**Kick-off: tree pruning pole climbing robot**

The city's parks crew prunes tall street palms from ladders, because a lift truck often can't get near them. We will give them a robot that climbs the trunk and prunes with a chainsaw while the operator stays on the ground. The technical college will build two a year in its teaching workshop and repair them there, with ordinary machines and stock.

**The tree**
- Trunks of 180 to 450 mm, tapering and uneven. Wet bark gives a friction of 0.4.
- Work up to 8 m, reached within two minutes.
- Grip at least 1.5 times what the hanging weight needs. The robot must stay put when power fails and come down if its controller dies.

**The cut**
- All round the trunk in one climb, out to 600 mm from its axis, with the bar anywhere from level to 75 degrees up.
- A feed force of 30 N at the middle of the bar.
- The crew's chainsaw is used complete: 100 V, 1.4 kW, 4.5 kg, with its own trigger, lock-off button and run-down brake. The chain must stop when the operator lets go or the link is lost.

**Supply**
- The ground station gives 24 V DC, 700 W for the drives, 100 V AC for the saw, and the pendant's line. The tether is 10 m long and weighs 0.3 kg a metre.

**Handling**
- Two people with a hoist and spreader set it round a standing trunk without tools.
- Parked on its own wheeled stand, it passes a 1.2 m gateway with the saw stowed, and stands under a 3.2 m ceiling with the saw in any position. Robot and stand weigh 120 kg at most.
- It works outdoors in rain, sawdust and chain oil, under falling fronds.

# The design

## What the trunk and the saw ask

I budget 90 kg with the stand. Adding up the pieces gives about 93 kg for the robot and 11 kg for the stand, an estimate until they are weighed. That is 14 kg over my budget, though under the brief's 120 kg. With 8 m of tether the trunk carries (93 + 2.4) × 9.81 = 936 N. Wet bark must therefore offer 1,400 N of friction.

The other hard case is the saw leaned far out, which loads the slew drive, the lean drive and the track.

## Ways up and round

| Choice | Option | At the brief's limits | Verdict |
|---|---|---|---|
| Climbing | Two clamps stepping in turn | 300 mm steps mean 27 in 120 s, 4.4 s each to open, move and grip | Too slow |
| | Four driven wheels, four idle | Half the tyres pull: 970 N against 936 N, and only 710 N once the slides are dirty | Slips |
| | Eight driven wheels | 1,940 N | Chosen |
| Gripping | Screws alone | Only the tyres follow taper | Grip wanders |
| | Screws pushing through springs | 5 mm of taper changes 3,200 N by 640 N | Chosen |
| Going round | Turn the whole robot | All eight wheels need steering, and the tether winds up | Lost |
| | Bought slewing bearing | A closed ring can't go round a standing tree | Lost |
| | Ring track with a gate | Only the carriage moves | Chosen |

## Grip that outlasts a power cut

A rectangular cage, open at the front, stands round the trunk. A front and a rear carrier slide in it, each with four 220 mm tyres set in a V. They move in about 60 mm to meet a 450 mm trunk and 210 mm to meet a 180 mm one; 256 mm is available.

Each side has a right- and a left-handed Tr14x3 screw, coupled end to end. A belt joins the two sides, so one motor closes everything. The lead angle's tangent is 3 ÷ (π × 12.5) = 0.08, low enough for the screws to lock themselves. The wheel motors have spring brakes.

Four springs press each carrier. The grip sensors stop the clamp 15 mm into their 20 mm of travel, where they give 4 × 32 N/mm × 25 mm = 3,200 N. I estimate that the slides pass 72% of this at a bush friction of 0.2. On a 450 mm trunk the tyres press 18 degrees off the clamping direction, so grip is 3,200 × 0.72 × 2 ÷ cos 18° × 0.4 = 1,940 N. The front carrier rocks 4 degrees each way on two pins, so both tiers stay in contact.

## Carrying the saw round

Two rails, 180 mm apart, carry two rollers above and one below. The low roller sits on a sprung rocker: 460 N × 140 ÷ 54 = 1,200 N. With the top rollers 62.5 mm either side, this keeps the carriage from rocking sideways up to 75 N m. An upright bar with 30 N of feed asks about 30 × 1.34 + 65 × 0.18 = 52 N m. Above 75 N m the rocker meets a screw set 0.2 mm below it, and the mast gives 0.2 degrees.

A 20-tooth pinion runs on a fixed 240-tooth gear. Slewing covers 185 degrees each way.

The mast is a pair of 28.6 × 2 mm tubes that leans 8 degrees in and 25 out. A level bar then reaches 730 mm from the trunk's axis. The tilt axis stands 1,085 mm above the lean axis. With 120 mm less, the mast would have to lean 16 degrees to bring an upright bar's middle 600 mm out, and the bar would rise to 74 degrees at most. The outer stop spares the lean drive, which at 30 degrees would carry 12 × 9.81 × 0.41 = 48 N m. Each tube's foot sees 19.5 N m ÷ 1,037 mm³ = 19 MPa from the weight, where the weld leaves the tube a yield of about 105 MPa.

| Axis | Needed | Rated |
|---|---|---|
| Wheel | 936 × 0.11 ÷ 8 = 13 N m, about 17 with drag | 22 N m |
| Clamp | 2 × 3,200 = 6,400 N, briefly | 6,200 N, peak 7,300 N |
| Slew | 30 N × 0.83 m = 25 N m | 30 N m |
| Lean | 12 kg × 9.81 × 0.33 m = 39 N m | 45 N m |
| Tilt | 30 × 0.37 + 65 × 0.15 = 21 N m | 45 N m |

Lean and tilt use self-locking worm gearmotors, with each shaft in two 6004 bearings. During a cut the worm, not the motor, holds the lean.

## A trigger that lets go by itself

Two plates clamp the saw's rear handle, and a tongue on them holds in the lock-off button. A rotary solenoid turns a cam against the trigger. Without current the trigger springs back and the saw's own brake stops the chain. A safety relay also cuts the saw's contactor.

## Getting round a standing tree

The front 114 degrees of the ring, with its hoop and guard, lift out as a gate. Six ball-lock pins free it and two free the front carrier. The mouth between the side posts is 2 × (268.9 − 12.7) = 512 mm. Four lifting eyes take the spreader.

## Pieces and how they are made

At two a year nothing repays a mould or die, so shapes come from stock and flat sheet.

| Family | Material | Process | What it asks of the shape |
|---|---|---|---|
| Stand frame | Mild steel S235 | Sawn, coped, welded, painted | Vents in closed tubes |
| Cage rails, end posts | Aluminium 6063-T6 | Sawn, welded | Straight lengths, drilled where needed |
| Struts, ring rails, mast | Aluminium 6061-T6 | Mitred, rolled or bent, welded | Rails trued after welding |
| Plates of carriers, carriage and head | Aluminium 6061-T6 | Laser-cut, some welded | Flat plates, through holes |
| Bearing housings, track rollers | Aluminium 6061-T6 | Turned | Bearing seat cut in one chucking with the spigot or tread |
| Clamp blocks | Aluminium 6061-T6 | Sawn or milled | Holes from few sides |
| Guards, control box | Aluminium 5052-H32 | Laser-cut, bent | Sheet that takes bends |
| Ring and gate gear | Mild steel S235 | Laser-cut with teeth | Straight flanks |
| Axles | Steel S355 | Turned | Keyseat, square end |
| Pinion, pivot shafts | Steel C45 | Turned; pinion hobbed | Standard module and keys |

Bought: gearmotors, screws with nuts, guide rods, polymer bushes, bearings, wheels, castors, belt, pins, switchgear and saw.

## Leads that follow every movement

The front wheel motors' leads run inside the top rails and hang in loops for the clamp's travel. The carriage's control cable and saw cable share a 2.7 m sleeve. It hangs from the rear guard to an arm standing 180 mm out from the carriage, which lets it follow half a turn either way. Carriage and head have plug-in distributors.

## Building and servicing

1. Weld the stand and cage.
2. Fit spring packs, rods, screws and belt; hang the carriers.
3. Mount the control box, then ring and gate.
4. Hang the carriage, set the low roller and the gear's backlash.
5. Add mast, head and saw; wire up.

One M6 screw frees a wheel. A hexagon spindle winds the clamp by hand.

## Check against the brief

The model that follows doesn't have the plug-in legs, the cable loop's take-up and the standby battery's supply named at the end; all three must be worked out before its release.

| Target | Verdict |
|---|---|
| Trunks 180 to 450 mm, tapering and uneven | Sizes met: clamp travel covers both, and the mouth is 512 mm. Unevenness to be tested: the springs take swellings of 5 mm, and for more the wheels must wait while the clamp opens at 2.5 mm/s |
| 8 m in two minutes | Met: 0.104 m/s, 77 s |
| Grip 1.5 times | To be tested: 2.07 on a 450 mm trunk at a bush friction of 0.2. At 0.3 the slides pass 53%, and 3,200 × 0.53 × 2 ÷ cos 18° × 0.4 = 1,427 N is still 1.52 times. Clamped to half the springs' travel it would be 1.66 and about 1.2, so the grip sensors sit 5 mm further in, and the yokes are cut back to clear them. This leaves 5 mm for swellings and briefly asks 6,400 N of the clamp, whose peak is 7,300 N |
| Stays put without power | To be tested with the grip: locking screws keep the springs pressed, and brakes hold the wheels |
| Comes down with a dead controller | To be tested: a rescue relay hands the drives to the pendant |
| All round, 600 mm, level to 75 degrees | Met: it slews 370 degrees, and a level bar reaches 730 mm. With the mast leaning 15 degrees the upright bar's middle is 435 − 243 × cos 15° + 1,451 × sin 15° = 576 mm out and 177 mm aside, so 602 mm from the axis, and the bar rises to 90 − 15 = 75 degrees |
| 30 N feed | Met: at 600 mm the slew drive needs 18 of its 30 N m; at full lean it needs 25 plus the rollers' drag, which is to be tested |
| Crew's saw used complete | Open: its housing gains one threaded insert. The crew must agree to it, and its distance from live parts has to be checked, as the saw is double insulated |
| Chain stops on release or a lost link | To be tested for stopping time: the pendant's hold-to-run switch is wired to the safety relay, so a cut line opens it, and after 0.2 s of silence the controller, once programmed, must stop everything |
| 24 V, 700 W | To be tested: motor ratings add up to 670 W at the shafts, before the motors' losses, and the solenoid takes 42 W more, so they can't all run at full power together. Climbing takes 8 × 17 N m × 0.94 rad/s ÷ 0.38 = 336 W at the shafts. The controller has yet to be programmed to add up the drivers' currents and slow the wheels first, to hold the total to 700 W |
| No tools at the tree | Met: eight pins, and two twin plugs for the front motors |
| 1.2 m gateway | Met: 1.06 m over the swivelling castors, with the mast upright at the rear |
| 3.2 m ceiling | Met: 2.93 m at worst, with the mast leaning out 8 degrees |
| 120 kg | To be weighed: about 104 kg |
| Rain, sawdust, chain oil and falling fronds | To be tested |
| Built and repaired in the teaching workshop | Not shown: rails 680 mm across must be milled true, plates laser-cut and the pinion hobbed. The college must say which of these it can do and which it sends out |

I accept these trade-offs, except where I call a need missed or a point open:
- Dirty slides cost grip, so their bushes have wipers and need cleaning.
- Upright, the mast puts the bar about 190 mm from the trunk's axis. On thick trunks the operator must lean it out before climbing. How close the chain can cut to the bark remains to be tried.
- Missed: the opened robot can't stand alone and hangs from the hoist. Plug-in legs under the cage must carry it while people work at it. They have to hold the bottom rails more than 225 mm up, as the carriers hang that far below them, and need sockets that keep them from folding sideways, which the holes for the stand's pins can't do. Their footing on soft ground has to be tried.
- Open: the sleeve's loop hangs below the carriers and could catch a stub. A take-up must hold it higher and still let it follow the slewing.
- Missed: with no power at all, someone must reach the robot to rope it and wind it open. A standby battery on the ground, with its own power and pendant lead to the robot, must let the rescue key drive it down instead. Its inlet, the changeover in the control box and the lead's size have to be worked out. The lead's weight has to be counted in the grip, which at a bush friction of 0.3 has only about 1.5 kg to spare.

design.py (build123d, millimetres) builds the pieces and their assembly, and ends with product, the parts list, where each made piece names the folder of its shop programs. Its other words: bodies: what moves as one, the first standing still; joins: how the copies of a body hold; joints: a tree, each at 0 in the pose drawn; stops: copies that meet at the end of a range; loops: pins that close a linkage; couples: gears, screws, belts and cables; followers: pushed along until they touch; springs: their two ends; cables: drawn only; order: each copy with the way it comes from, and how far; show: about six seconds of the product at work; yearly: how many are made in a year; spec: the ratings, loads, sizes and flows of such a product; drives: what moves each axis; tools: tool points with their payload; unit: two parts of one bought reducer or screw. Part 1 of 6:

FILE: design.py
"""Tree-pruning pole climber: an eight-wheeled cage, a ring track and a leaning mast with a chainsaw, on its stand."""
from math import acos, cos, degrees, pi, radians, sin, sqrt, tan

from build123d import *


# Stock and fasteners; tubes and plates take the nearest inch sizes
SKIN, SHEET, THIN, PLATE, THICK, SLAB = 1.52, 3.04, 4.76, 6.35, 7.94, 19.05
PITCH = {3: 0.5, 4: 0.7, 5: 0.8, 6: 1.0, 8: 1.25, 10: 1.5, 12: 1.75}
CLEAR = {3: 3.4, 4: 4.5, 5: 5.5, 6: 6.6, 8: 9.0}
VENT, SEAT_GRIP = 4, 0.015  # vent holes in welded tubes; an N7 bearing seat's interference

# Cage
SIDE_X, CAGE_Z0, CAGE_Z1, CAGE_FRONT, CAGE_REAR = 375, 380, 810, -442, 533
RAIL_W, RAIL_H, RAIL_WALL, POST_WALL = 50.8, 25.4, 1.6, 4
POST_FRONT, POST_REAR, POST_HOLE, POST_HOLE_Z = -409, 500, 12, 422
POST_Z = CAGE_Z0 + RAIL_H
POST_L = CAGE_Z1 - RAIL_H - POST_Z
CROSS_RAIL_L = 2 * SIDE_X - RAIL_W
BOX_BAR_X, BOX_BAR_W, TETHER_EYE_D, TETHER_EYE_Z = 200, 26, 12, 362
EYE_YS, EYE_W, EYE_HOLE, EYE_LAP, EYE_RISE = (-200, 480), 38, 14, 20, 18  # lifting eyes

# Stand
STAND_X, STAND_FRONT, STAND_MID, STAND_REAR, STAND_TAIL = 460, -250, 290, 510, 1060
LEG_D, STAND_D, STAND_WALL = 38.1, 25.4, 1
STAND_TIE_WALL = 0.8  # rails, stretcher and braces carry none of the robot's weight
CASTOR_H, CASTOR_D, CASTOR_TRAIL, CASTOR_STEM = 100, 75, 26, 15
PLUG_RIM, PLUG_SPIGOT, PLUG_H, PLUG_D, PLUG_BOSS = 4, 7, 15, 35.7, 20
LEG_Z = CASTOR_H + PLUG_RIM
LEG_L, TAIL_LEG_L = 282, 101
LOW_Z, DECK_RAIL_Z, ARM_Z = 132, 190, CAGE_Z0 - STAND_D / 2
ARM_L, PIN_D, PIN_L, PIN_HOLE, PIN_SEAT = 108, 9.4, 40, 10.5, 9.6
GUSSET, GUSSET_CLIP = 60, 10
BRACE_H, BRACE_RUN = 12.7, 350
TAB_L, TAB_W, TAB_HOLE = 56, 15, 35
DECK_W, DECK_L, DECK_T, DECK_Y, DECK_SCREW_Y = 910, 540, 6.5, 805, 110
DECK_Z = DECK_RAIL_Z + STAND_D / 2 + THIN
PAD_W, PAD_L, PAD_T, PAD_INSET = 80, 120, 3, 15

# Ring, gear and struts
TUBE_D, TUBE_WALL, HOOP_WALL, COPE_LAND = 25.4, 1.6, 2, 6
RING_R, RING_W, RING_H, RING_WALL, RING_ZS = 340, 25.4, 31.75, 3.5, (1243, 1423)
RING_SKIM, RING_FLANK, RAMP_L, RAMP_ANGLE = 1, 7.5, 6, 2  # trued off tread and flanks; ramps at the rails' ends
TREAD_W, TREAD_AT = RING_W - 2 * RING_SKIM, RING_H / 2 - RING_SKIM
RING_MID_R, RING_MID_Z = RING_R - RING_W / 2, sum(RING_ZS) / 2
SPLIT, SPLIT_GAP = 33, 0.05  # degrees: the gate parts from the ring this far in front of the x axis
MAIN_ARC, GATE_ARC = 180 + 2 * SPLIT, 180 - 2 * SPLIT
BRACKET_W, BRACKET_H, SPLICE_HALF = 56, 190, 9
BRACKET_R = sqrt((RING_R - RING_W) ** 2 - (BRACKET_W / 2) ** 2)
POST_R = BRACKET_R - PLATE - TUBE_D / 2
SIDE_ANGLE, GATE_ANGLE, REAR_ANGLE, POST_TOP = SPLIT - SPLICE_HALF, SPLIT + SPLICE_HALF, 30, 1535
POST_ANGLES = [-SIDE_ANGLE, REAR_ANGLE, 90, 180 - REAR_ANGLE, 180 + SIDE_ANGLE, 180 + GATE_ANGLE, 270, -GATE_ANGLE]
RING_POST_Z = RING_MID_Z - BRACKET_H / 2
SPLICE_H, SPLICE_SCREW_X, SPLICE_ZS, SPLICE_NOTCH = 136, 19, (-46, 46), (64, 48)
LATCH_PIN, GATE_PIN = (8, 12), (10, 35)  # ball-lock pins: diameter and grip
STRUT_LEAN, KNEE_Z, HOOP_Z = 32.5, 925, 1132
HOOP_X = SIDE_X - (HOOP_Z - KNEE_Z) * tan(radians(STRUT_LEAN))
HOOP_SLOPE_L = (HOOP_Z - KNEE_Z) / cos(radians(STRUT_LEAN))
SIDE_POST_X, SIDE_POST_Y = POST_R * cos(radians(SIDE_ANGLE)), -POST_R * sin(radians(SIDE_ANGLE))
SIDE_SLOPE_L = (SIDE_X - SIDE_POST_X) / sin(radians(STRUT_LEAN))
SIDE_POST_Z = KNEE_Z + SIDE_SLOPE_L * cos(radians(STRUT_LEAN))
SOCKET_D, SOCKET_WALL, SOCKET_L, SOCKET_BOLT = 31.75, 2.8, 45, 25
CRUSH_D, CRUSH_HOLE, WASHER_T = 10, 10.2, 1.6
MODULE, GEAR_TEETH, PINION_TEETH, BACKLASH = 3, 240, 20, 0.3
GEAR_Z, GEAR_INNER_R, GEAR_SCREW_R = 1346, 340.5, 347.5
LUG_W, LUG_H, LUG_L = 19.05, 12.7, 41
FLAG_L, FLAG_Z = 36, 1316
BAND_H, BAND_T, BAND_FRONT, BAND_HALF, BAND_CHAMFER, BAND_TAIL, BAND_BEND = 38, SHEET, 505, 255, 32, 22, 6
BAND_Z = CAGE_Z1 + SOCKET_BOLT
REAR_BAND_CHAMFER, STAY_X, KNEE_TIE_D, KNEE_TIE_Z = 22, 360, 19.05, 905
REAR_BAND_Y, REAR_BAND_HALF = 690, 272
TRIM_WALL, TRIM_LEG, BAND_TRIM_L, STAY_TRIM_L = 1, 5, 260, 390
STRAP_X, STRAP_BEND, STRAP_SCREW, STRAP_LAP = 172, 80, 10, 12

# Wheel carriers; sizes along an axle count outboard from the middle of the tyre
TYRE_D, TYRE_W, WHEEL_X, WHEEL_Y, TOE, MID_Z, TIERS, MOTOR_SLANT = 220, 65, 120, 370, 30, 600, 630, 45
RIM_WEB, HUB_BOLT_R, HUB_LOBE = 2, 32, 10
LADDER_AT, LADDER_W, LADDER_L = 42, 100, 880
GEARBOX_AT, GEARBOX_W, GEARBOX_BOLT_R, GEARMOTOR_L = LADDER_AT + PLATE, 80, 39, 190
AXLE_D, AXLE_SEAT_D, AXLE_END_D, AXLE_NOSE_D, AXLE_NOSE, AXLE_SQUARE = 15, 15.008, 14.97, 20, -6.5, 14
AXLE_END = GEARBOX_AT + GEARBOX_W - 0.35
WHEEL_BEARING, WHEEL_BEARING_AT, HOUSING_END = (15, 35, 11), (8, 34), 48  # 6202
GEARBOX_PILOT = GEARBOX_AT - WHEEL_BEARING_AT[1] - WHEEL_BEARING[2]
HOUSING_D, HOUSING_FLANGE_D, HOUSING_FLANGE, HOUSING_LIP, HOUSING_LIP_D = 42, 92, 5, 3, 31
WHEEL_KEY, WHEEL_KEY_DEPTH = (5, 40), 3
CROSS_D, CROSS_WALL, CROSS_DZ = 31.75, 2.5, 120
CROSS_Y = WHEEL_Y - (LADDER_AT + PLATE / 2) * sin(radians(TOE))
LADDER_X = WHEEL_X + (LADDER_AT + PLATE / 2) * cos(radians(TOE))
COLLAR_D, COLLAR_WALL, COLLAR_L = 38.1, 3, 40
COLLAR_X = LADDER_X - PLATE / 2 / cos(radians(TOE))
COLLAR_PIN, COLLAR_PIN_AT = (6, 40), 26
MOTOR_PLUG_AT, MOTOR_PLUG_D = 40, 40
ROCK_AT, LOCK_AT, PEG_AT = (15, -30), (-9, 72), (18, 84)  # in a yoke: outward and up from the carrier's middle
CARRIER_PIN, CARRIER_PIN_HOLE, PEG_D, ROCK, YOKE_PLAY = (12, 15), 12.1, 13, 4, 0.5

# Clamp; distances count outward from the trunk's axis
SCREW_Z, ROD_Z, ROD_D, LEAD_D, LEAD_PITCH, JOURNAL_D = 515, 645, 16, 14, 3, 10
ROD_HOLE, ROD_COLLAR, SCREW_COLLAR = 16.27, (34, 13), (28, 11)  # a 41/64 drill; collars: diameter and width
COUPLING_D, COUPLING_L, COUPLING_PIN, COUPLING_PIN_AT = 18, 44, 4, 12
SPRING_X, SPRING_D, SPRING_WIRE, SPRING_COILS, SPRING_FREE, SPRING_TRAVEL = 24, 22, 4, 14, 104, 20
SPRING_BLOCK_W, SPRING_BLOCK_H, SPRING_BLOCK_T, SPRING_BLOCK_SCREW = 74, 50.8, SLAB, 16
NUT_BLOCK_W, NUT_BLOCK_H, NUT_BLOCK_ARM, NUT_BLOCK_BOSS = 70, 54, 14, 30
NUT_D, NUT_L, NUT_FLANGE, NUT_SCREW = 22, 30, 6, 18
NUT_FACE, SPRING_BOLT_L, SPRING_BOLT_HOLE = 378, 100, 14
SPRING_POCKET_W, SPRING_POCKET = 23, 13
NUT_BLOCK_AT, SPRING_SEAT = NUT_FACE - SLAB, NUT_FACE - SPRING_BOLT_L
SPRING_L = NUT_BLOCK_AT + SPRING_POCKET - SPRING_SEAT
BUSH_SEAT, BUSH_D, BUSH_BORE, BUSH_L, WIPER_L = 22, 22.05, 16.1, 16, 3  # ISO 2795 bush
SLIDE_W, SLIDE_H, SLIDE_L, SLIDE_SCREWS = 50.8, 25.4, 144, (12, 66)
SLIDE_SPINE, SLIDE_LAND, SLIDE_STOP, SLIDE_FILLET = 15, BUSH_L + 2 * WIPER_L, (56, 78), 3
SLIDE_NOTCHES = [(SLIDE_LAND, SLIDE_STOP[0]), (SLIDE_STOP[1], SLIDE_L - SLIDE_LAND)]
SLIDE_AT, SLIDE_BUSHES = NUT_BLOCK_AT - SPRING_TRAVEL - SLIDE_STOP[1], (WIPER_L, SLIDE_L - WIPER_L - BUSH_L)
END_PLATE_X, END_PLATE_NOSE = SIDE_X - SPRING_BLOCK_W / 2, 257.5
CLAMP_TRAVEL = SPRING_SEAT - SPRING_BLOCK_T - PLATE / 2
CROSS_HALF = END_PLATE_X - THICK - YOKE_PLAY - PLATE / 2
GRIP_SWITCH_AT, GRIP_SWITCH_REACH = (NUT_FACE - 0.75 * SPRING_TRAVEL, 532), THICK + 1  # the nut block uncovers it at three quarters of the springs' travel
OPEN_SWITCH_Z, OPEN_SWITCH_REACH = 573, POST_WALL - POST_FRONT - NUT_FACE - 1  # trips 2 before the open stop
SWITCH_L, OPEN_SWITCH_L = 32, 50
UNIT_BOLT, UNIT_FLANGE, PILLAR_DZ, PILLAR_D, PILLAR_L = 22.5, 5.5, 45, 15.875, 68
PULLEY_D, PULLEY_Y, BELT_W, BELT_T, LEAD_FLAT = 38, 541, 15, 2.2, 4
IDLER_DROP, IDLER_SLOT, IDLER_AT = 52, 20, PULLEY_Y - CAGE_REAR - PLATE
CLAMP_PLATE_Y = POST_REAR + POST_WALL + PILLAR_L
CLAMP_MOTOR_W, CLAMP_MOTOR_BOLT = 50, 21
BELT_GUARD_T, BELT_GUARD_L, BELT_GUARD_X, BELT_GUARD_LIFT, BELT_GUARD_TOP, BELT_GUARD_LOW = 0.91, 746, 30, 30, 26, -82

# Carriage
CARRIAGE_Y, CARRIAGE_W, CARRIAGE_LEFT, CARRIAGE_Z0, CARRIAGE_HIP, CARRIAGE_SHOULDER, NOTCH_Z = 368, 220, -127, 1160, 1230, 1405, 1332
ROLLER_D, ROLLER_TREAD_D, ROLLER_ANGLE, ROLLER_FLANGE, ROLLER_LIP_D = 76, 62, 11, 5, 24
ROLLER_GROOVE = (RING_MID_R - TREAD_W / 2 - 0.1, RING_MID_R + TREAD_W / 2 + 0.1)
ROLLER_FLARE = (ROLLER_D - ROLLER_TREAD_D) / 2 * tan(radians(15))  # coned flanges touch the rail at its edge only, where they roll
ROLLER_TOP_Z, ROLLER_LOW_Z = RING_ZS[1] + TREAD_AT + ROLLER_TREAD_D / 2, RING_ZS[0] - TREAD_AT - ROLLER_TREAD_D / 2
CARRIAGE_TOP, EAR_X, RIB_TOP, RIB_TAPER = ROLLER_TOP_Z + 25, 100, ROLLER_TOP_Z + 21, 45
INNER_RIB, OUTER_RIB, HEEL_RIB = (1255, 42, PLATE), (1335, 28, THIN), (1165, 30, THIN)  # lower end, depth and thickness
ROLLER_BEARING, ROLLER_AT, ROLLER_BOLT_L, BOSS_W, BOSS_H, BOSS_SHIFT = (12, 28, 8), 319, 45, 50.8, 38.1, 4  # 6001
ROCKER_PIVOT, ROCKER_TOP, ROCKER_T, ROCKER_BORE, ROCKER_BOLT_L = (-54, 20), 13, 19.9, 12.03, 20  # from the low roller's axis
BACKSTOP_PLAY, BACKSTOP_L, BACKSTOP_PROUD, BACKSTOP_LUG_L = 0.2, 25, 3, 20
ROCKER_SWING = degrees(BACKSTOP_PLAY / -ROCKER_PIVOT[0])
ROCKER_BELLY = [(12, -ROCKER_TOP), (102, -2)]
DRAW_X, DRAW_OFF, DRAW_L, DRAW_HOLE, DRAW_LUG_W, DRAW_LUG_L = 86, 11, 60, 13, 25.4, 23
ROLLER_SPRING_D, ROLLER_SPRING_WIRE, ROLLER_SPRING_COILS, ROLLER_SPRING_FREE, ROLLER_SPRING_L = 20, 3.5, 7, 52.5, 43
BOSS_R = CARRIAGE_Y - ROCKER_T
SPACER_NOSE_D, SPACER_D, SPACER_NOSE, SPACER_L = 16.5, 23, 1.5, BOSS_R - ROLLER_AT - 2 * ROLLER_BEARING[2]
TOP_BOSS_L = CARRIAGE_Y / cos(radians(ROLLER_ANGLE)) - BOSS_R
PINION_Y, PINION_Z = MODULE * (GEAR_TEETH + PINION_TEETH) / 2, 1342
PINION_W, PINION_L, PINION_HUB, PINION_BORE, PINION_SET = 12, 26, 28, 12, 19
SHELF_Z, SLEW_MOTOR_D, SLEW_MOTOR_L, SLEW_MOTOR_BOLT = 1375, 58, 272, 26
SHELF_HALF, MESH_TRAVEL = 38, 2  # the slew motor shifts so far either way to set the pinion's backlash
SHELF_PLAY = 0.3  # between the ribs, before welding
HOME_SWITCH_REACH, CARRIAGE_DISTRIBUTOR_AT, CARRIAGE_CLAMP_AT, CARRIAGE_BOND_AT = 23, (-118, 1364), (-105, 1200), (-68, 1280)

# Lean and tilt pivots; sizes along a shaft count from the middle of its gearbox
LEAN_Y, LEAN_Z, TILT_X, HEAD_Y, TILT_Z = 435, 1220, -40, 370, 2305
WORM_HALF, WORM_BOX, WORM_OFFSET, WORM_MOTOR_D, WORM_MOTOR_L = 30, 48, 40, 56, 135
CHEEK_SHIM = 0.91  # the welded fork is this much wider than the gearbox on each side
FORK_HALF = WORM_HALF + CHEEK_SHIM
NOTCH_HALF = FORK_HALF + PLATE
PIVOT_BEARING, PIVOT_D, PIVOT_SEAT_D, PIVOT_END_D = (20, 42, 12), 20, 20.008, 19.97  # 6004
PIVOT_RELIEF, PIVOT_HUB_AT = 1, 51  # a housing's spigot ends so far short of the gearbox, and only its flange seats
PIVOT_BEARING_AT = WORM_HALF + PIVOT_RELIEF
PIVOT_SEAT_END = PIVOT_BEARING_AT + PIVOT_BEARING[2] + CHEEK_SHIM
PIVOT_SHIMS = (1.9, PIVOT_RELIEF)  # lean, tilt: DIN 988 rings beside the hollow shaft, picked to suit the plates so that the bearings float by 0.1 at most
PIVOT_HOUSING_D, PIVOT_FLANGE_D, PIVOT_BOLT_R, PIVOT_LIP, PIVOT_LIP_D = 50, 75, 31.5, 2.5, 37
PIVOT_KEY, HUB_KEY, PIVOT_KEY_DEPTH, KEYWAY_TOP = (6, 32), (6, 25), 3.5, 12.8
FOOT_W, FOOT_H = 38, 50
LEAN_RANGE, STOP_PEG_D, STOP_PEG_L, STOP_PEG_AT = (-8, 25), 19.05, 26, 45
LEAN_SHAFT_HALF = PIVOT_HUB_AT + FOOT_W - 0.5

# Mast and head; head sizes count from the tilt axis
MAST_X, MAST_D, MAST_WALL, MAST_BEND, MAST_BEND_R, MAST_STRAIGHT = 70, 28.575, 2, 15, 150, 610
HEAD_LEFT, HEAD_RIGHT, HEAD_LOW, HEAD_TOP = -63, 140, -70, 72
MAST_CABLE_D, SAW_CABLE_D, TIE_ZS = 14, 10, (1600, 1870)
MAST_CABLES = [(MAST_CABLE_D, 0), (SAW_CABLE_D, 135)]  # diameter, and degrees round the left tube
CABLE_CLAMP_H, CABLE_CLAMP_PITCH, BAND_CLAMP_X, LOOP_SLEEVE_D = 24, 26, -150, 28
CABLE_ARM_L = 180
CAP_W, CAP_SCREW, CAP_BORE = 46, 16, 28.8
MAST_RISE = TILT_Z + HEAD_LOW + SLAB - 3 - LEAN_Z - FOOT_H
MAST_SLANT = (LEAN_Y - HEAD_Y - 2 * MAST_BEND_R * (1 - cos(radians(MAST_BEND)))) / sin(radians(MAST_BEND))
MAST_NECK = MAST_RISE - MAST_STRAIGHT - 2 * MAST_BEND_R * sin(radians(MAST_BEND)) - MAST_SLANT * cos(radians(MAST_BEND))
CAP_SCREWS = [(s * MAST_X - TILT_X + k * CAP_SCREW, HEAD_LOW + SLAB / 2) for s in (-1, 1) for k in (-1, 1)]
COVER_AT, COVER_SPACER_D, COVER_SCREWS = 80, 17, [(128, -36), (75, -4)]
BLANKING_SCREWS = [(-10, 62), (16, 62), (-36, -35), (-55, -48), (-55, -62), (132, -62)]  # in the cover's spare fixing holes
CAMERA_AT, CAMERA_W, CAMERA_L = (111, 12), 26, 106
CAMERA_SCREWS, CAMERA_BRACKET_SCREWS = [(106, 30), (106, 60)], [(80, 28), (62, 60)]
JUNCTION_AT, JUNCTION_D, JUNCTION_H, JUNCTION_SCREW = (33, -87), 62, 24, 20
HEAD_DISTRIBUTOR_AT, HEAD_DISTRIBUTOR_TURN = (105, -147), 120
JUNCTION_SEAT, HEAD_BOND_AT = 19, (68, -32)
DISTRIBUTOR_L, DISTRIBUTOR_W, DISTRIBUTOR_H, DISTRIBUTOR_SCREW = 110, 32, 30, 48
M23_PLUG, M12_PLUG = (26, 60), (15, 45)  # diameter and length
CRADLE_AT, CRADLE_HUB_D, CRADLE_HUB_L, CRADLE_FLANGE_D, CRADLE_BOLT_R = 63, 36, 21, 66, 26
CRADLE_NOSE_D, CRADLE_NOSE, HUB_RING_T, HUB_KEY_AT = 34, 7, 1, 58.5
SHAFT_ENDS = [PIVOT_HUB_AT + hub for hub in (FOOT_W, FOOT_W, -CHEEK_SHIM, CRADLE_HUB_L)]

# Chainsaw: x along the bar, y toward its top, from the tilt axis; z from its back face
SAW_ANGLE, SAW_AT, SAW_W, SAW_GRIP_W, SAW_SEAM = 46, 90, 86, 60, 46
BAR_Y, BAR_NOSE, BAR_NOSE_R, BAR_HALF, BAR_T, SPROCKET_X, SPROCKET_R = 137, 562, 21, 30, 4.5, 66, 19
SAW_BOLTS, SAW_SCREW = [(-112, 155), (-86, 133), (-175, 146)], (40, 92)
HANDLE_PAD_T, HANDLE_PAD_GAP = 3, 2.3
HANDLE_FACE = SAW_GRIP_W + HANDLE_PAD_GAP + SHEET
SOLENOID_AT, SOLENOID_D, SOLENOID_H, SAW_PLUG, SOLENOID_PLUG = (-145, 143), 48, 27, (18, 50), (14, 28)
SOLENOID_SHAFT_D, SOLENOID_FLAT, SOLENOID_SCREWS = 6, 2.5, [(0, -15), (0, 15)]
CAM_Z, CAM_L, CAM_HUB_R, CAM_NOSE_R, CAM_REST, CAM_SWING = 28, 16, 8, 6, 20, 25
TRIGGER_PIVOT, TRIGGER_Z, TRIGGER_W = (-166, 168), 24, 16
SAW_SPACER_L = SAW_AT - CRADLE_AT - PLATE
SAW_MOTOR_Z, SAW_RATIO = 40, 4

# Control box: x across, y up, z from its back. It is welded shut and its lid has a gasket; its walls shed the drivers' 35 W
BOX_W, BOX_H, BOX_D, BOX_Z, BOX_BEND, LID_D, LID_GAP = 540, 220, 122, 720, 2, 22, 1
GASKET_W, GASKET_T, GASKET_GAP = 10, 6, 4
BOX_SCREWS = [(s * BOX_BAR_X, y) for s in (-1, 1) for y in (-98, 98)]
DRIVERS = [*[(x, -36) for x in (200, 120, -120, -200)], (48, -74), (-48, -74)]
TERMINALS_AT, MODULE_H, MODULE_SCREW = (115, 28), 38, 20
MAIN_FUSE_AT, FUSE_AT = (-114, 40), (-175, 45)  # these stand upright
DIN_W, DIN_H, DIN_T, DIN_L, DIN_Y, DIN_FOOT, DIN_GAP, DIN_STOP = 35, 7.5, 1, 180, 20, 4, 0.5, (6, 44, 30)  # EN 60715 top-hat rail
SAFETY_SIZE, RESCUE_SIZE, CONTACTOR_SIZE, SAW_SENSOR_SIZE = (22.5, 99, 114), (27, 80, 76), (45, 85, 100), (22.5, 80, 76)  # wide, high, deep
DIN_ROW, DIN_FROM = [DIN_STOP, SAFETY_SIZE, RESCUE_SIZE, CONTACTOR_SIZE, SAW_SENSOR_SIZE, CONTACTOR_SIZE, DIN_STOP], -93
DIN_XS = [DIN_FROM + sum(size[0] + DIN_GAP for size in DIN_ROW[:k + 1]) - own[0] / 2 for k, own in enumerate(DIN_ROW)]
SAFETY, RESCUE, DRIVE_CONTACTOR, SAW_SENSOR, SAW_CONTACTOR = range(1, 6)  # places in the row
DIN_SCREWS = (15, DIN_L / 2, DIN_L - 15)
BOARD_AT, BOARD_W, BOARD_H, BOARD_T, BOARD_LIFT = (203, 48), 110, 76, 1.6, 10
BOARD_HOLES = [(x * (BOARD_W / 2 - 5), y * (BOARD_H / 2 - 5)) for x in (-1, 1) for y in (-1, 1)]
BOARD_PLUGS = {1: (-49, 20), 2: (-49, 8), 3: (-49, -5), 4: (-49, -17), 5: (23, 31), 6: (-24, -31),
               7: (48, 22), 8: (48, 9), 9: (48, -4), 10: (48, -17), 11: (-3, -31), 12: (19, -31)}
SUPPLY_PITCH = 3.96  # JST VH: the 24 V lead fits no other header of the board
GLAND_XS, GLAND_HOLE, PORT_Z = [215, 185, -185, -215, 72, -245], 16.4, 82  # in the floor
BACK_GLAND_XS, BACK_GLAND_Y = [s * x for s in (-1, 1) for x in (105, 135, 165)], -82
INLET_XS, PORT_HOLE, EARTH_AT = (-70, 30, -20), 22.5, (0, -62)
TOP_PORTS, END_PORTS = [(TERMINALS_AT[0], 26), (DIN_XS[SAW_CONTACTOR], 56)], [(62, 64), (-20, 64)]
PANEL_NECK, SWITCH_DEPTH, SHROUD_D, SHROUD_H, SHROUD_T = 30, 50, 70, 38, 2.5
LID_SCREW_Y, LID_SCREW_Z, LID_PILOT = 70, BOX_D - 9, 3.2

LOW = (Align.CENTER, Align.CENTER, Align.MIN)
HIGH = (Align.CENTER, Align.CENTER, Align.MAX)
CUT = Mode.SUBTRACT
BOTH = (-1, 1)


# ---------------------------------------------------------------- shared features
def polar(r, angle):
    return r * cos(radians(angle)), r * sin(radians(angle))


def bolt_circle(r, count, start=0):
    return [polar(r, start + 360 * k / count) for k in range(count)]


def square(half):
    return [(x * half, y * half) for x in BOTH for y in BOTH]


def outline(points, radius=0):
    """A polygon with rounded corners."""
    turn = sum(a[0] * b[1] - b[0] * a[1] for a, b in zip(points, [*points[1:], points[0]]))
    with BuildSketch() as sketch:
        Polygon(*(points if turn > 0 else points[::-1]), align=None)
        if radius:
            fillet(sketch.vertices(), radius)
    return sketch.sketch


def mirrored(points):
    """The right half of an outline, completed by its left half."""
    return [*points, *[(-x, y) for x, y in points[::-1]]]


def holes(d, points):
    """Round holes in the open sketch."""
    with Locations(*points):
        Circle(d / 2, mode=CUT)


def disc(d, z0, z1, at=((0, 0),), mode=Mode.ADD):
    """Round bosses or bores along z in the open part."""
    with Locations(*[(x, y, z0) for x, y in at]):
        Cylinder(d / 2, z1 - z0, align=LOW, mode=mode)


def drilled(d, depth, points, out):
    """Holes into the face that looks along out."""
    with Locations(*[Plane(p, z_dir=out) for p in points]):
        Cylinder(d / 2, depth, align=HIGH, mode=CUT)


def tapped(d, depth, points, out):
    """Blind tapped holes, drilled three pitches deeper than the thread."""
    core, deep = d - PITCH[d], depth + 3 * PITCH[d]
    drilled(d, depth, points, out)
    drilled(core, deep, points, out)
    with Locations(*[Plane(Vector(p) - Vector(out) * deep, z_dir=-Vector(out)) for p in points]):
        Cone(core / 2, 0, 0.3 * core, align=LOW, mode=CUT)


def turned(profile):
    """Revolves (diameter, z) points about z in the open part."""
    revolve(Plane.XZ * outline([(d / 2, z) for d, z in profile]), Axis.Z)


def tube(d, wall, length, start=0, end=0):
    """A tube along x from 0 in the open part, its ends mitred by start and end degrees."""
    with BuildSketch(Plane.YZ.offset(-d)) as section:
        Circle(d / 2)
        if wall:
            Circle(d / 2 - wall, mode=CUT)
    extrude(section.sketch, length + 2 * d)
    split(bisect_by=Plane((0, 0, 0), z_dir=(*polar(1, -start), 0)), keep=Keep.TOP)
    split(bisect_by=Plane((length, 0, 0), z_dir=(*polar(1, -end), 0)), keep=Keep.BOTTOM)


def bar(w, h, x0, x1, wall=0):
    """A flat bar or box section along x in the open part."""
    with BuildSketch(Plane.YZ.offset(x0)) as section:
        Rectangle(w, h)
        if wall:
            Rectangle(w - 2 * wall, h - 2 * wall, mode=CUT)
    extrude(section.sketch, x1 - x0)


def channel(w, h, wall, length):
    """A channel along x from 0 in the open part, lying on its web."""
    with BuildSketch(Plane.YZ) as section:
        Rectangle(w, h, align=(Align.CENTER, Align.MIN))
        with Locations((0, wall)):
            Rectangle(w - 2 * wall, h, align=(Align.CENTER, Align.MIN), mode=CUT)
    extrude(section.sketch, length)


def teardrop(large, small, apart):
    """Two circles on the x axis, by their radii, and the tangents between them."""
    a = degrees(acos((large - small) / apart))
    with BuildSketch() as face:
        Circle(large)
        with Locations((apart, 0)):
            Circle(small)
        add(outline([polar(large, a), polar(large, -a), *[(apart + x, y) for x, y in (polar(small, -a), polar(small, a))]]))
    return face.sketch


def cope_setback(d, mate):
    """How far from its mate's axis a coped tube is sawn."""
    return max(COPE_LAND, round(sqrt(mate ** 2 - d ** 2) / 2 + 1.5))


def coped_tube(d, wall, span, mate, ends=2):
    """A tube along x, notched to sit on tubes along z at x = 0 and, with two ends, at x = span."""
    back = cope_setback(d, mate)
    with BuildPart() as p:
        with BuildSketch(Plane.YZ.offset(back)):
            Circle(d / 2)
            Circle(d / 2 - wall, mode=CUT)
        extrude(amount=span - ends * back)
        disc(mate, -d, d, [(0, 0), (span, 0)][:ends], CUT)
        if ends == 2:
            drilled(VENT, d / 2, [(span / 2, 0, -d / 2)], (0, 0, -1))
    return p.part


def mitred_tube(d, wall, length, start=0, end=0):
    with BuildPart() as p:
        tube(d, wall, length, start, end)
    return p.part


def sleeve(d, bore, length, edge=0.3):
    with BuildPart() as p:
        Cylinder(d / 2, length, align=LOW)
        Hole(bore / 2)
        if edge:
            chamfer(p.edges().filter_by(GeomType.CIRCLE).group_by(SortBy.RADIUS)[-1], edge)
    return p.part


def strip(path, thickness, radius, width):
    """A strip bent along a centre line in the xy plane, in the open part."""
    with BuildSketch() as edge:
        with BuildLine():
            FilletPolyline(*path, radius=radius + thickness / 2)
        trace(line_width=thickness)
    extrude(edge.sketch, width / 2, both=True)


def flank(teeth):
    """Root, base, middle and tip of an involute flank, as (radius, degrees from the tooth's middle)."""
    pitch_r, pressure = MODULE * teeth / 2, radians(20)
    base, root, tip = pitch_r * cos(pressure), pitch_r - 1.25 * MODULE, pitch_r + MODULE
    involute = lambda a: tan(a) - a
    half = lambda r: degrees((pi * MODULE / 2 - BACKLASH) / (2 * pitch_r) + involute(pressure) - involute(acos(min(1, base / r))))
    low = max(base, root)
    return [(r, half(r)) for r in (root, low, (2 * low + tip) / 3, tip)]


def keyway(key, depth, d, z):
    """A round-ended keyseat in the +x side of a shaft along z."""
    with BuildSketch(Plane.YZ.offset(d / 2 - depth)) as seat:
        with Locations((0, z)):
            SlotOverall(key[1], key[0], rotation=90)
    extrude(seat.sketch, d, mode=CUT)


def keyed_bore(d, width, top, z0, z1):
    disc(d, z0, z1, mode=CUT)
    with Locations((top / 2, 0, z0)):
        Box(top, width, z1 - z0, align=LOW, mode=CUT)


# ---------------------------------------------------------------- stand
def make_stand_leg():
    return mitred_tube(LEG_D, STAND_WALL, LEG_L)


def make_tail_leg():
    return mitred_tube(LEG_D, STAND_WALL, TAIL_LEG_L)


def make_stand_rail():
    return coped_tube(STAND_D, STAND_TIE_WALL, STAND_REAR - STAND_FRONT, LEG_D)


def make_deck_rail():
    return coped_tube(STAND_D, STAND_WALL, STAND_TAIL - STAND_REAR, LEG_D)


def make_stand_cross_tube():
    return coped_tube(STAND_D, STAND_WALL, 2 * STAND_X, LEG_D)


def make_stand_stretcher():
    return coped_tube(STAND_D, STAND_TIE_WALL, 2 * STAND_X, STAND_D)


def make_stand_arm():
    with BuildPart() as p:
        add(coped_tube(STAND_D, STAND_WALL, ARM_L, LEG_D, 1))
        disc(PIN_SEAT, -STAND_D, STAND_D, [(STAND_X - SIDE_X, 0)], CUT)
    return p.part


def make_stand_pin():
    with BuildPart() as p:
        Cylinder(PIN_D / 2, PIN_L, align=LOW)
        chamfer(p.edges().sort_by(Axis.Z)[-1], 2)
    return p.part


def make_stand_brace():
    length = BRACE_RUN * sqrt(2)
    with BuildPart() as p:
        bar(STAND_D, BRACE_H, -STAND_D, length + STAND_D, STAND_TIE_WALL)
        split(bisect_by=Plane((0, 0, 0), z_dir=(1, 1, 0)))
        split(bisect_by=Plane((length, 0, 0), z_dir=(-1, 1, 0)))
    return p.part


def make_gusset():
    with BuildPart() as p:
        extrude(outline([(GUSSET_CLIP, 0), (GUSSET, 0), (GUSSET, 5), (5, GUSSET), (0, GUSSET), (0, GUSSET_CLIP)]), SKIN)
    return p.part


def make_leg_plug():
    with BuildPart() as p:
        disc(LEG_D, 0, PLUG_RIM)
        disc(PLUG_D, PLUG_RIM, PLUG_SPIGOT)
        disc(PLUG_BOSS, PLUG_SPIGOT, PLUG_H)
        chamfer(p.edges().sort_by(Axis.Z)[-1], 1)
        disc(10, 0, PLUG_H, mode=CUT)  # M10 castor stem
    return p.part


def make_deck_tab():
    with BuildPart() as p:
        with BuildSketch():
            with Locations((TAB_L / 2 - 10, 0)):
                RectangleRounded(TAB_L, TAB_W, 4)
            holes(5, [(TAB_HOLE, 0)])
        extrude(amount=THIN)
    return p.part


def make_deck():
    with BuildPart() as p:
        with BuildSketch():
            RectangleRounded(DECK_W, DECK_L, 20)
            holes(CLEAR[5], [(x * (STAND_X - TAB_HOLE), y * DECK_SCREW_Y) for x, y in square(1)])
        extrude(amount=DECK_T)
    return p.part


def make_deck_pad():
    with BuildPart() as p:
        with BuildSketch():
            RectangleRounded(PAD_W, PAD_L, 10)
        extrude(amount=PAD_T)
    return p.part


# ---------------------------------------------------------------- cage
def make_top_rail():
    with BuildPart() as p:
        bar(RAIL_W, RAIL_H, CAGE_FRONT, CAGE_REAR, RAIL_WALL)
    return p.part


def make_lifting_eye():  # for an M10 shackle and 100 kg
    """Four stand round the centre of mass, with the gate on or off: the robot hangs level from a spreader while it is closed round a trunk, or lowered."""
    with BuildPart() as p:
        with BuildSketch():
            Circle(EYE_W / 2)
            Rectangle(EYE_W, EYE_LAP + EYE_RISE, align=(Align.CENTER, Align.MAX))
            holes(EYE_HOLE, [(0, 0)])
        extrude(amount=THIN)
    return p.part


def make_bottom_rail():
    with BuildPart() as p:
        bar(RAIL_W, RAIL_H, CAGE_FRONT, CAGE_REAR, RAIL_WALL)
        drilled(PIN_HOLE, RAIL_H / 2, [(x, 0, -RAIL_H / 2) for x in (STAND_FRONT, STAND_REAR)], (0, 0, -1))
    return p.part


def make_cross_rail():
    with BuildPart() as p:
        bar(RAIL_H, RAIL_H, -CROSS_RAIL_L / 2, CROSS_RAIL_L / 2, RAIL_WALL)
        drilled(VENT, RAIL_H / 2, [(0, 0, -RAIL_H / 2)], (0, 0, -1))
    return p.part


def make_end_post():
    screw = SCREW_Z - POST_Z
    with BuildPart() as p:
        channel(RAIL_W, RAIL_H, POST_WALL, POST_L)
        for d, z in ((ROD_HOLE, ROD_Z), (LEAD_D + 2, SCREW_Z), (POST_HOLE, POST_HOLE_Z), (8, OPEN_SWITCH_Z)):  # the last: M8x1 proximity switch
            disc(d, 0, POST_WALL, [(z - POST_Z, 0)], CUT)
        disc(CLEAR[6], 0, POST_WALL, [(screw + k * apart, 0) for k in BOTH for apart in (UNIT_BOLT, PILLAR_DZ)], CUT)
    return p.part


def make_middle_post():
    with BuildPart() as p:
        bar(RAIL_W, PLATE, 0, POST_L)
        disc(ROD_HOLE, -PLATE, PLATE, [(ROD_Z - POST_Z, 0)], CUT)
        disc(COUPLING_D + 2, -PLATE, PLATE, [(SCREW_Z - POST_Z, 0)], CUT)
    return p.part


def make_box_bar():
    """Carries the control box and the belt's idler and guard; its eye takes the tether's stocking only."""
    top, low = BOX_H / 2, TETHER_EYE_Z - BOX_Z - 16
    with BuildPart() as p:
        with BuildSketch():
            with Locations(((top + low) / 2, 0)):
                RectangleRounded(top - low, BOX_BAR_W, 8)
            with Locations((SCREW_Z - IDLER_DROP - BOX_Z, 0)):
                SlotCenterToCenter(IDLER_SLOT, CLEAR[8], mode=CUT)
            holes(TETHER_EYE_D, [(TETHER_EYE_Z - BOX_Z, 0)])
            holes(5, [(SCREW_Z - BOX_Z, 0), *[(y, 0) for _, y in BOX_SCREWS[:2]]])
        extrude(amount=PLATE)
    return p.part


def make_crush_sleeve():  # pins a strut in its socket and takes the bolt's squeeze
    return sleeve(CRUSH_D, CLEAR[6], SOCKET_D)


def make_strut_socket():
    with BuildPart() as p:
        tube(SOCKET_D, SOCKET_WALL, SOCKET_L)
        drilled(CRUSH_HOLE, SOCKET_D, [(SOCKET_BOLT, SOCKET_D / 2, 0)], (0, 1, 0))
    return p.part


def make_gate_shoe():  # open to the front, so that the gate's leg slides in level
    with BuildPart() as p:
        channel(SOCKET_D, SOCKET_D, SOCKET_WALL, SOCKET_L)
        drilled(CRUSH_HOLE, SOCKET_D, [(SOCKET_BOLT, SOCKET_D / 2, SOCKET_D / 2)], (0, 1, 0))
    return p.part


# ---------------------------------------------------------------- struts, guards and ring
def make_strut_leg():
    with BuildPart() as p:
        tube(TUBE_D, TUBE_WALL, KNEE_Z - CAGE_Z1, 0, -STRUT_LEAN / 2)
        drilled(CRUSH_HOLE, TUBE_D, [(SOCKET_BOLT, TUBE_D / 2, 0)], (0, 1, 0))
    return p.part


def make_hoop_slope():
    return mitred_tube(TUBE_D, TUBE_WALL, HOOP_SLOPE_L, STRUT_LEAN / 2, (STRUT_LEAN - 90) / 2)


def make_hoop_bar():
    return mitred_tube(TUBE_D, HOOP_WALL, 2 * HOOP_X, (90 - STRUT_LEAN) / 2, (STRUT_LEAN - 90) / 2)


def make_side_slope():
    return mitred_tube(TUBE_D, TUBE_WALL, SIDE_SLOPE_L, STRUT_LEAN / 2, STRUT_LEAN / 2)


def make_side_post():
    return mitred_tube(TUBE_D, TUBE_WALL, POST_TOP - SIDE_POST_Z, -STRUT_LEAN / 2)


def make_hoop_post():
    return coped_tube(TUBE_D, TUBE_WALL, POST_TOP - HOOP_Z, TUBE_D, 1)


def make_knee_tie():
    return coped_tube(KNEE_TIE_D, TUBE_WALL, POST_R - SIDE_POST_Y, TUBE_D)


def make_ring_post():
    return mitred_tube(TUBE_D, TUBE_WALL, POST_TOP - RING_POST_Z)


def ring_rail(arc):
    """Tread and flanks are milled true to the gear after welding, with the gate pinned on, so that the joints have no step."""
    span = arc - 2 * SPLIT_GAP
    with BuildPart() as p:
        with BuildSketch(Plane.XZ):
            with Locations((RING_MID_R, 0)):
                add(outline(mirrored([(RING_W / 2, -RING_H / 2), (RING_W / 2, TREAD_AT - RING_FLANK), (TREAD_W / 2, TREAD_AT - RING_FLANK), (TREAD_W / 2, TREAD_AT)])))
                Rectangle(RING_W - 2 * RING_WALL, RING_H - 2 * RING_WALL, mode=CUT)
        revolve(axis=Axis.Z, revolution_arc=span)
        with Locations(*[Rot(0, 0, end) * Pos(RING_MID_R, s * RAMP_L, TREAD_AT) * Rot(s * RAMP_ANGLE, 0, 0) for end, s in ((0, 1), (span, -1))]):
            Box(RING_W, 3 * RAMP_L, RING_SKIM, align=LOW, mode=CUT)
    return p.part


def make_ring_rail():
    return ring_rail(MAIN_ARC)


def make_gate_rail():
    return ring_rail(GATE_ARC)


def ring_bracket(hole):
    with BuildPart() as p:
        with BuildSketch():
            RectangleRounded(BRACKET_W, BRACKET_H, 3)
            with Locations(*[(0, z) for z in SPLICE_ZS]):
                SlotOverall(36, 14, rotation=90, mode=CUT)
            holes(hole, [(k * SPLICE_SCREW_X, z) for k in BOTH for z in SPLICE_ZS])
        extrude(amount=PLATE)
    return p.part


def make_ring_bracket():
    return ring_bracket(5)


def make_latch_bracket():
    return ring_bracket(LATCH_PIN[0])


def make_home_flag():  # the only metal at the home sensor's height
    with BuildPart() as p:
        bar(LUG_W, LUG_H, 0, FLAG_L)
    return p.part


def make_gear_lug():
    with BuildPart() as p:
        bar(LUG_W, LUG_H, 0, LUG_L)
        disc(5, -LUG_H, LUG_H, [(GEAR_SCREW_R - BRACKET_R, 0)], CUT)
    return p.part


def gear_screws(start, arc):
    return [polar(GEAR_SCREW_R, a) for a in POST_ANGLES if (a - start) % 360 < arc]


def gear_segment(start, arc):
    step, first, last = 360 / GEAR_TEETH, start + SPLIT_GAP, start + arc - SPLIT_GAP
    (root, at_root), _, _, (tip, at_tip) = flank(GEAR_TEETH)
    teeth = [polar(r, start + (k + 0.5) * step + a) for k in range(round(arc / step)) for r, a in ((root, -at_root), (tip, -at_tip), (tip, at_tip), (root, at_root))]
    with BuildPart() as p:
        with BuildSketch():
            with BuildLine():
                Polyline(polar(GEAR_INNER_R, first), polar(root, first), *teeth, polar(root, last), polar(GEAR_INNER_R, last))
                CenterArc((0, 0), GEAR_INNER_R, first, last - first)
            make_face()
            holes(CLEAR[5], gear_screws(start, arc))
        extrude(amount=SHEET)
    return p.part


def make_ring_gear():
    return gear_segment(-SPLIT, MAIN_ARC)


def make_gate_gear():
    return gear_segment(180 + SPLIT, GATE_ARC)


def splice_path():
    r = BRACKET_R + THIN / 2
    tip = Vector(r, -BRACKET_W / 2).rotate(Axis.Z, -2 * SPLICE_HALF)
    return [(tip.X, tip.Y), (r, -r * tan(radians(SPLICE_HALF))), (r, 0)]


def splice_screws():
    return [Vector(BRACKET_R + THIN, k * SPLICE_SCREW_X, z).rotate(Axis.Z, -2 * SPLICE_HALF) for k in BOTH for z in SPLICE_ZS]


def latch_holes():
    return [Vector(BRACKET_R + THIN, -SPLICE_SCREW_X, z) for z in SPLICE_ZS]


def make_splice_plate():
    """Stays screwed to the gate; two pins latch it to the ring. Its notches clear the gear's lugs."""
    with BuildPart() as p:
        strip(splice_path(), THIN, BAND_BEND, SPLICE_H)
        with Locations(*[Rot(0, 0, a) * Pos(BRACKET_R, 0) for a in (0, -2 * SPLICE_HALF)]):
            Box(4 * THIN, *SPLICE_NOTCH, mode=CUT)
        drilled(CLEAR[5], THIN, splice_screws(), (*polar(1, -2 * SPLICE_HALF), 0))
        drilled(LATCH_PIN[0], THIN, latch_holes(), (1, 0, 0))
    return p.part


def band_path():
    x, y = SIDE_X - (SOCKET_D + BAND_T) / 2, BAND_T / 2 - BAND_FRONT
    return mirrored([(x, BAND_TAIL - POST_R), (x, y + (x - BAND_HALF) * tan(radians(BAND_CHAMFER))), (BAND_HALF, y)])


def make_guard_band():
    with BuildPart() as p:
        strip(band_path(), BAND_T, BAND_BEND, BAND_H)
        for s in BOTH:
            drilled(CRUSH_HOLE, BAND_T, [(s * (SIDE_X - SOCKET_D / 2), -POST_R, 0)], (s, 0, 0))
            drilled(CLEAR[5], BAND_T, [(s * STRAP_X + k * STRAP_SCREW, -BAND_FRONT, 0) for k in BOTH], (0, -1, 0))
    return p.part


def strap_path():
    y, z = 1.5 * BAND_T - BAND_FRONT, HOOP_Z + (TUBE_D + BAND_T) / 2 - BAND_Z
    return [(y, -BAND_H / 2), (y, z), (STRAP_LAP - POST_R, z)]


def make_guard_strap():
    with BuildPart() as p:
        strip(strap_path(), BAND_T, STRAP_BEND, BAND_H)
        drilled(CLEAR[5], BAND_T, [(BAND_T - BAND_FRONT, 0, k * STRAP_SCREW) for k in BOTH], (-1, 0, 0))
    return p.part


def rear_band_path():
    x, y = SIDE_X + (SOCKET_D + BAND_T) / 2, REAR_BAND_Y - BAND_T / 2
    return mirrored([(x, SIDE_POST_Y - BAND_TAIL), (x, y - (x - REAR_BAND_HALF) * tan(radians(REAR_BAND_CHAMFER))), (REAR_BAND_HALF, y)])


def stay_seat(s):
    """The inside of a rear band's corner: x toward the hoop, y up."""
    x, y = rear_band_path()[1]
    inward = Vector(polar(1, -90 - s * REAR_BAND_CHAMFER))
    return Plane(Vector(s * STAY_X, y + (x - STAY_X) * tan(radians(REAR_BAND_CHAMFER))) + inward * BAND_T / 2, inward, inward.cross(Vector(0, 0, 1)))


def rear_band_holes():
    """Diameter, mouth and the way it faces."""
    return [*[(CLEAR[6], Vector(s * (SIDE_X + SOCKET_D / 2), y), (-s, 0, 0)) for s in BOTH for y in (SIDE_POST_Y, POST_R)],
            *[(CLEAR[5], stay_seat(s).from_local_coords((0, 0, k * STRAP_SCREW)), stay_seat(s).x_dir) for s, k in square(1)],
            (CLEAR[5], Vector(BAND_CLAMP_X, REAR_BAND_Y), (0, 1, 0))]


def make_rear_band():
    with BuildPart() as p:
        strip(rear_band_path(), BAND_T, BAND_BEND, BAND_H)
        for d, mouth, out in rear_band_holes():
            drilled(d, BAND_T, [mouth], out)
    return p.part


def stay_path():
    run, z = (stay_seat(1).origin.Y - POST_R) / cos(radians(REAR_BAND_CHAMFER)), strap_path()[-1][1]
    return [(BAND_T / 2, -BAND_H / 2), (BAND_T / 2, BAND_H / 2 + 10), (run - 25, z), (run + STRAP_LAP, z)]


def make_rear_stay():
    with BuildPart() as p:
        strip(stay_path(), BAND_T, BAND_BEND, BAND_H)
        drilled(CLEAR[5], BAND_T, [(0, 0, k * STRAP_SCREW) for k in BOTH], (-1, 0, 0))
    return p.part

# ---------------------------------------------------------------- wheel carriers
def make_ladder_plate():
    with BuildPart() as p:
        with BuildSketch():
            Rectangle(LADDER_L, LADDER_W)
            for k in BOTH:
                holes(HOUSING_D + 0.3, [(k * TIERS / 2, 0)])
                holes(CLEAR[5], [(0, k * MOTOR_PLUG_AT)])
                holes(CLEAR[6], [(k * TIERS / 2 + x, y) for x, y in bolt_circle(GEARBOX_BOLT_R, 4)])
                with Locations((k * CROSS_DZ, 0)):
                    SlotOverall(41.5, CROSS_D + 0.45, rotation=90, mode=CUT)
                for middle, length, stile in ((48, 82, 16), (217, 94, 19)):
                    with Locations((k * middle, 0)):
                        RectangleRounded(length, LADDER_W - 2 * stile, 12, mode=CUT)
        extrude(amount=PLATE)
    return p.part


def make_tie_plate():
    """A bowed, windowed plate across the ends of both ladder plates; its arcs centre where their planes meet."""
    middle = LADDER_X / sin(radians(TOE))
    with BuildPart() as p:
        with BuildSketch():
            Circle(middle + LADDER_W / 2)
            Circle(middle - LADDER_W / 2 + 15, mode=CUT)
            add(outline([(0, 20), *[(x, y + 20) for x, y in (polar(2 * middle, -90 + k * TOE) for k in BOTH)]]), mode=Mode.INTERSECT)
            for a in (-111, -97, -83, -69):
                add(outline([polar(middle + r, a + k * 5.6) for r, k in ((-18, -1), (36, -1), (36, 1), (-18, 1))], 10), mode=CUT)
        extrude(amount=THIN)
    return p.part


def make_carrier_tube():
    """Welded at its ends only, so it keeps its temper where it is bent most: 160 MPa at the springs' full travel, against a yield of 240."""
    with BuildPart() as p:
        tube(CROSS_D, CROSS_WALL, 2 * CROSS_HALF)
        disc(COLLAR_PIN[0], -CROSS_D, CROSS_D, [(CROSS_HALF + s * (COLLAR_X - COLLAR_PIN_AT), 0) for s in BOTH], CUT)
    return p.part


def make_tube_collar():
    with BuildPart() as p:
        tube(COLLAR_D, COLLAR_WALL, COLLAR_L, TOE)
        disc(COLLAR_PIN[0], -COLLAR_D, COLLAR_D, [(COLLAR_PIN_AT, 0)], CUT)
    return p.part


def make_yoke():  # ends a carrier's two tubes; it hangs on the end plate by its peg until it is pinned
    reach = CROSS_DZ + 23
    with BuildPart() as p:
        with BuildSketch():
            add(outline([(23, -reach), (23, -100), (5, -86), (5, -56), (34, -46), (34, -16), (26, 10), (30, 98), (23, reach),
                         (-23, reach), (-23, 62), (-8, 54), (-8, 20), (-23, 4), (-23, -reach)], 8))
            holes(CROSS_D + 0.35, [(0, k * CROSS_DZ) for k in BOTH])
            holes(CARRIER_PIN_HOLE, [ROCK_AT, LOCK_AT])
            holes(8, [PEG_AT])
        extrude(amount=PLATE)
    return p.part


def block_screws():
    """Where an end plate is screwed to its spring block and its slide block."""
    return [*[(SPRING_SEAT - SPRING_BLOCK_T / 2, SCREW_Z + k * SPRING_BLOCK_SCREW) for k in BOTH],
            *[(SLIDE_AT + along, ROD_Z) for along in SLIDE_SCREWS]]


def make_end_plate():
    """The notch in its top takes the yoke's peg, and ends the front carrier's rocking."""
    nose, (peg, high) = END_PLATE_NOSE - CROSS_Y, PEG_AT
    half, floor, top = PEG_D / 2 + (high - ROCK_AT[1]) * sin(radians(ROCK)), high - PEG_D / 2 - 0.5, high + 8
    with BuildPart() as p:
        with BuildSketch():
            add(outline([(nose, -113), (-62, -113), (33, -78), (35, -18), (14, 20), (14, 45), (peg + half + 10, 68), (peg + half + 10, top), (peg + half, top),
                         (peg + half, floor), (peg - half, floor), (peg - half, top), (-20, top), (-36, 60), (nose, 57)], 4))
            holes(56, [(-36, -18)])
            holes(CARRIER_PIN_HOLE, [ROCK_AT, LOCK_AT])
            holes(CLEAR[8], [(y - CROSS_Y, z - MID_Z) for y, z in block_screws()])
            holes(8, [(GRIP_SWITCH_AT[0] - CROSS_Y, GRIP_SWITCH_AT[1] - MID_Z)])  # M8x1 proximity switch
        extrude(amount=THICK)
    return p.part


def make_wheel_housing():
    first, last = WHEEL_BEARING_AT[0], HOUSING_END
    with BuildPart() as p:
        disc(HOUSING_D, first - HOUSING_LIP, last)
        disc(HOUSING_FLANGE_D, LADDER_AT - HOUSING_FLANGE, LADDER_AT)
        disc(HOUSING_LIP_D, 0, last, mode=CUT)
        disc(WHEEL_BEARING[1], first, last, mode=CUT)  # seat for two 6202 bearings and the gearbox's pilot
        chamfer(p.edges().group_by(Axis.Z)[-1], 0.5)
        disc(CLEAR[6], 0, last, bolt_circle(GEARBOX_BOLT_R, 4, 45), CUT)
    return p.part


def make_bearing_spacer():
    return sleeve(WHEEL_BEARING[1] - 0.2, HOUSING_LIP_D, WHEEL_BEARING_AT[1] - WHEEL_BEARING_AT[0] - WHEEL_BEARING[2])


def make_axle_spacer():  # lets the end screw clamp both inner rings and the gearbox's hollow shaft solid
    return sleeve(21, AXLE_D + 0.2, WHEEL_BEARING_AT[1] - WHEEL_BEARING_AT[0] - WHEEL_BEARING[2])
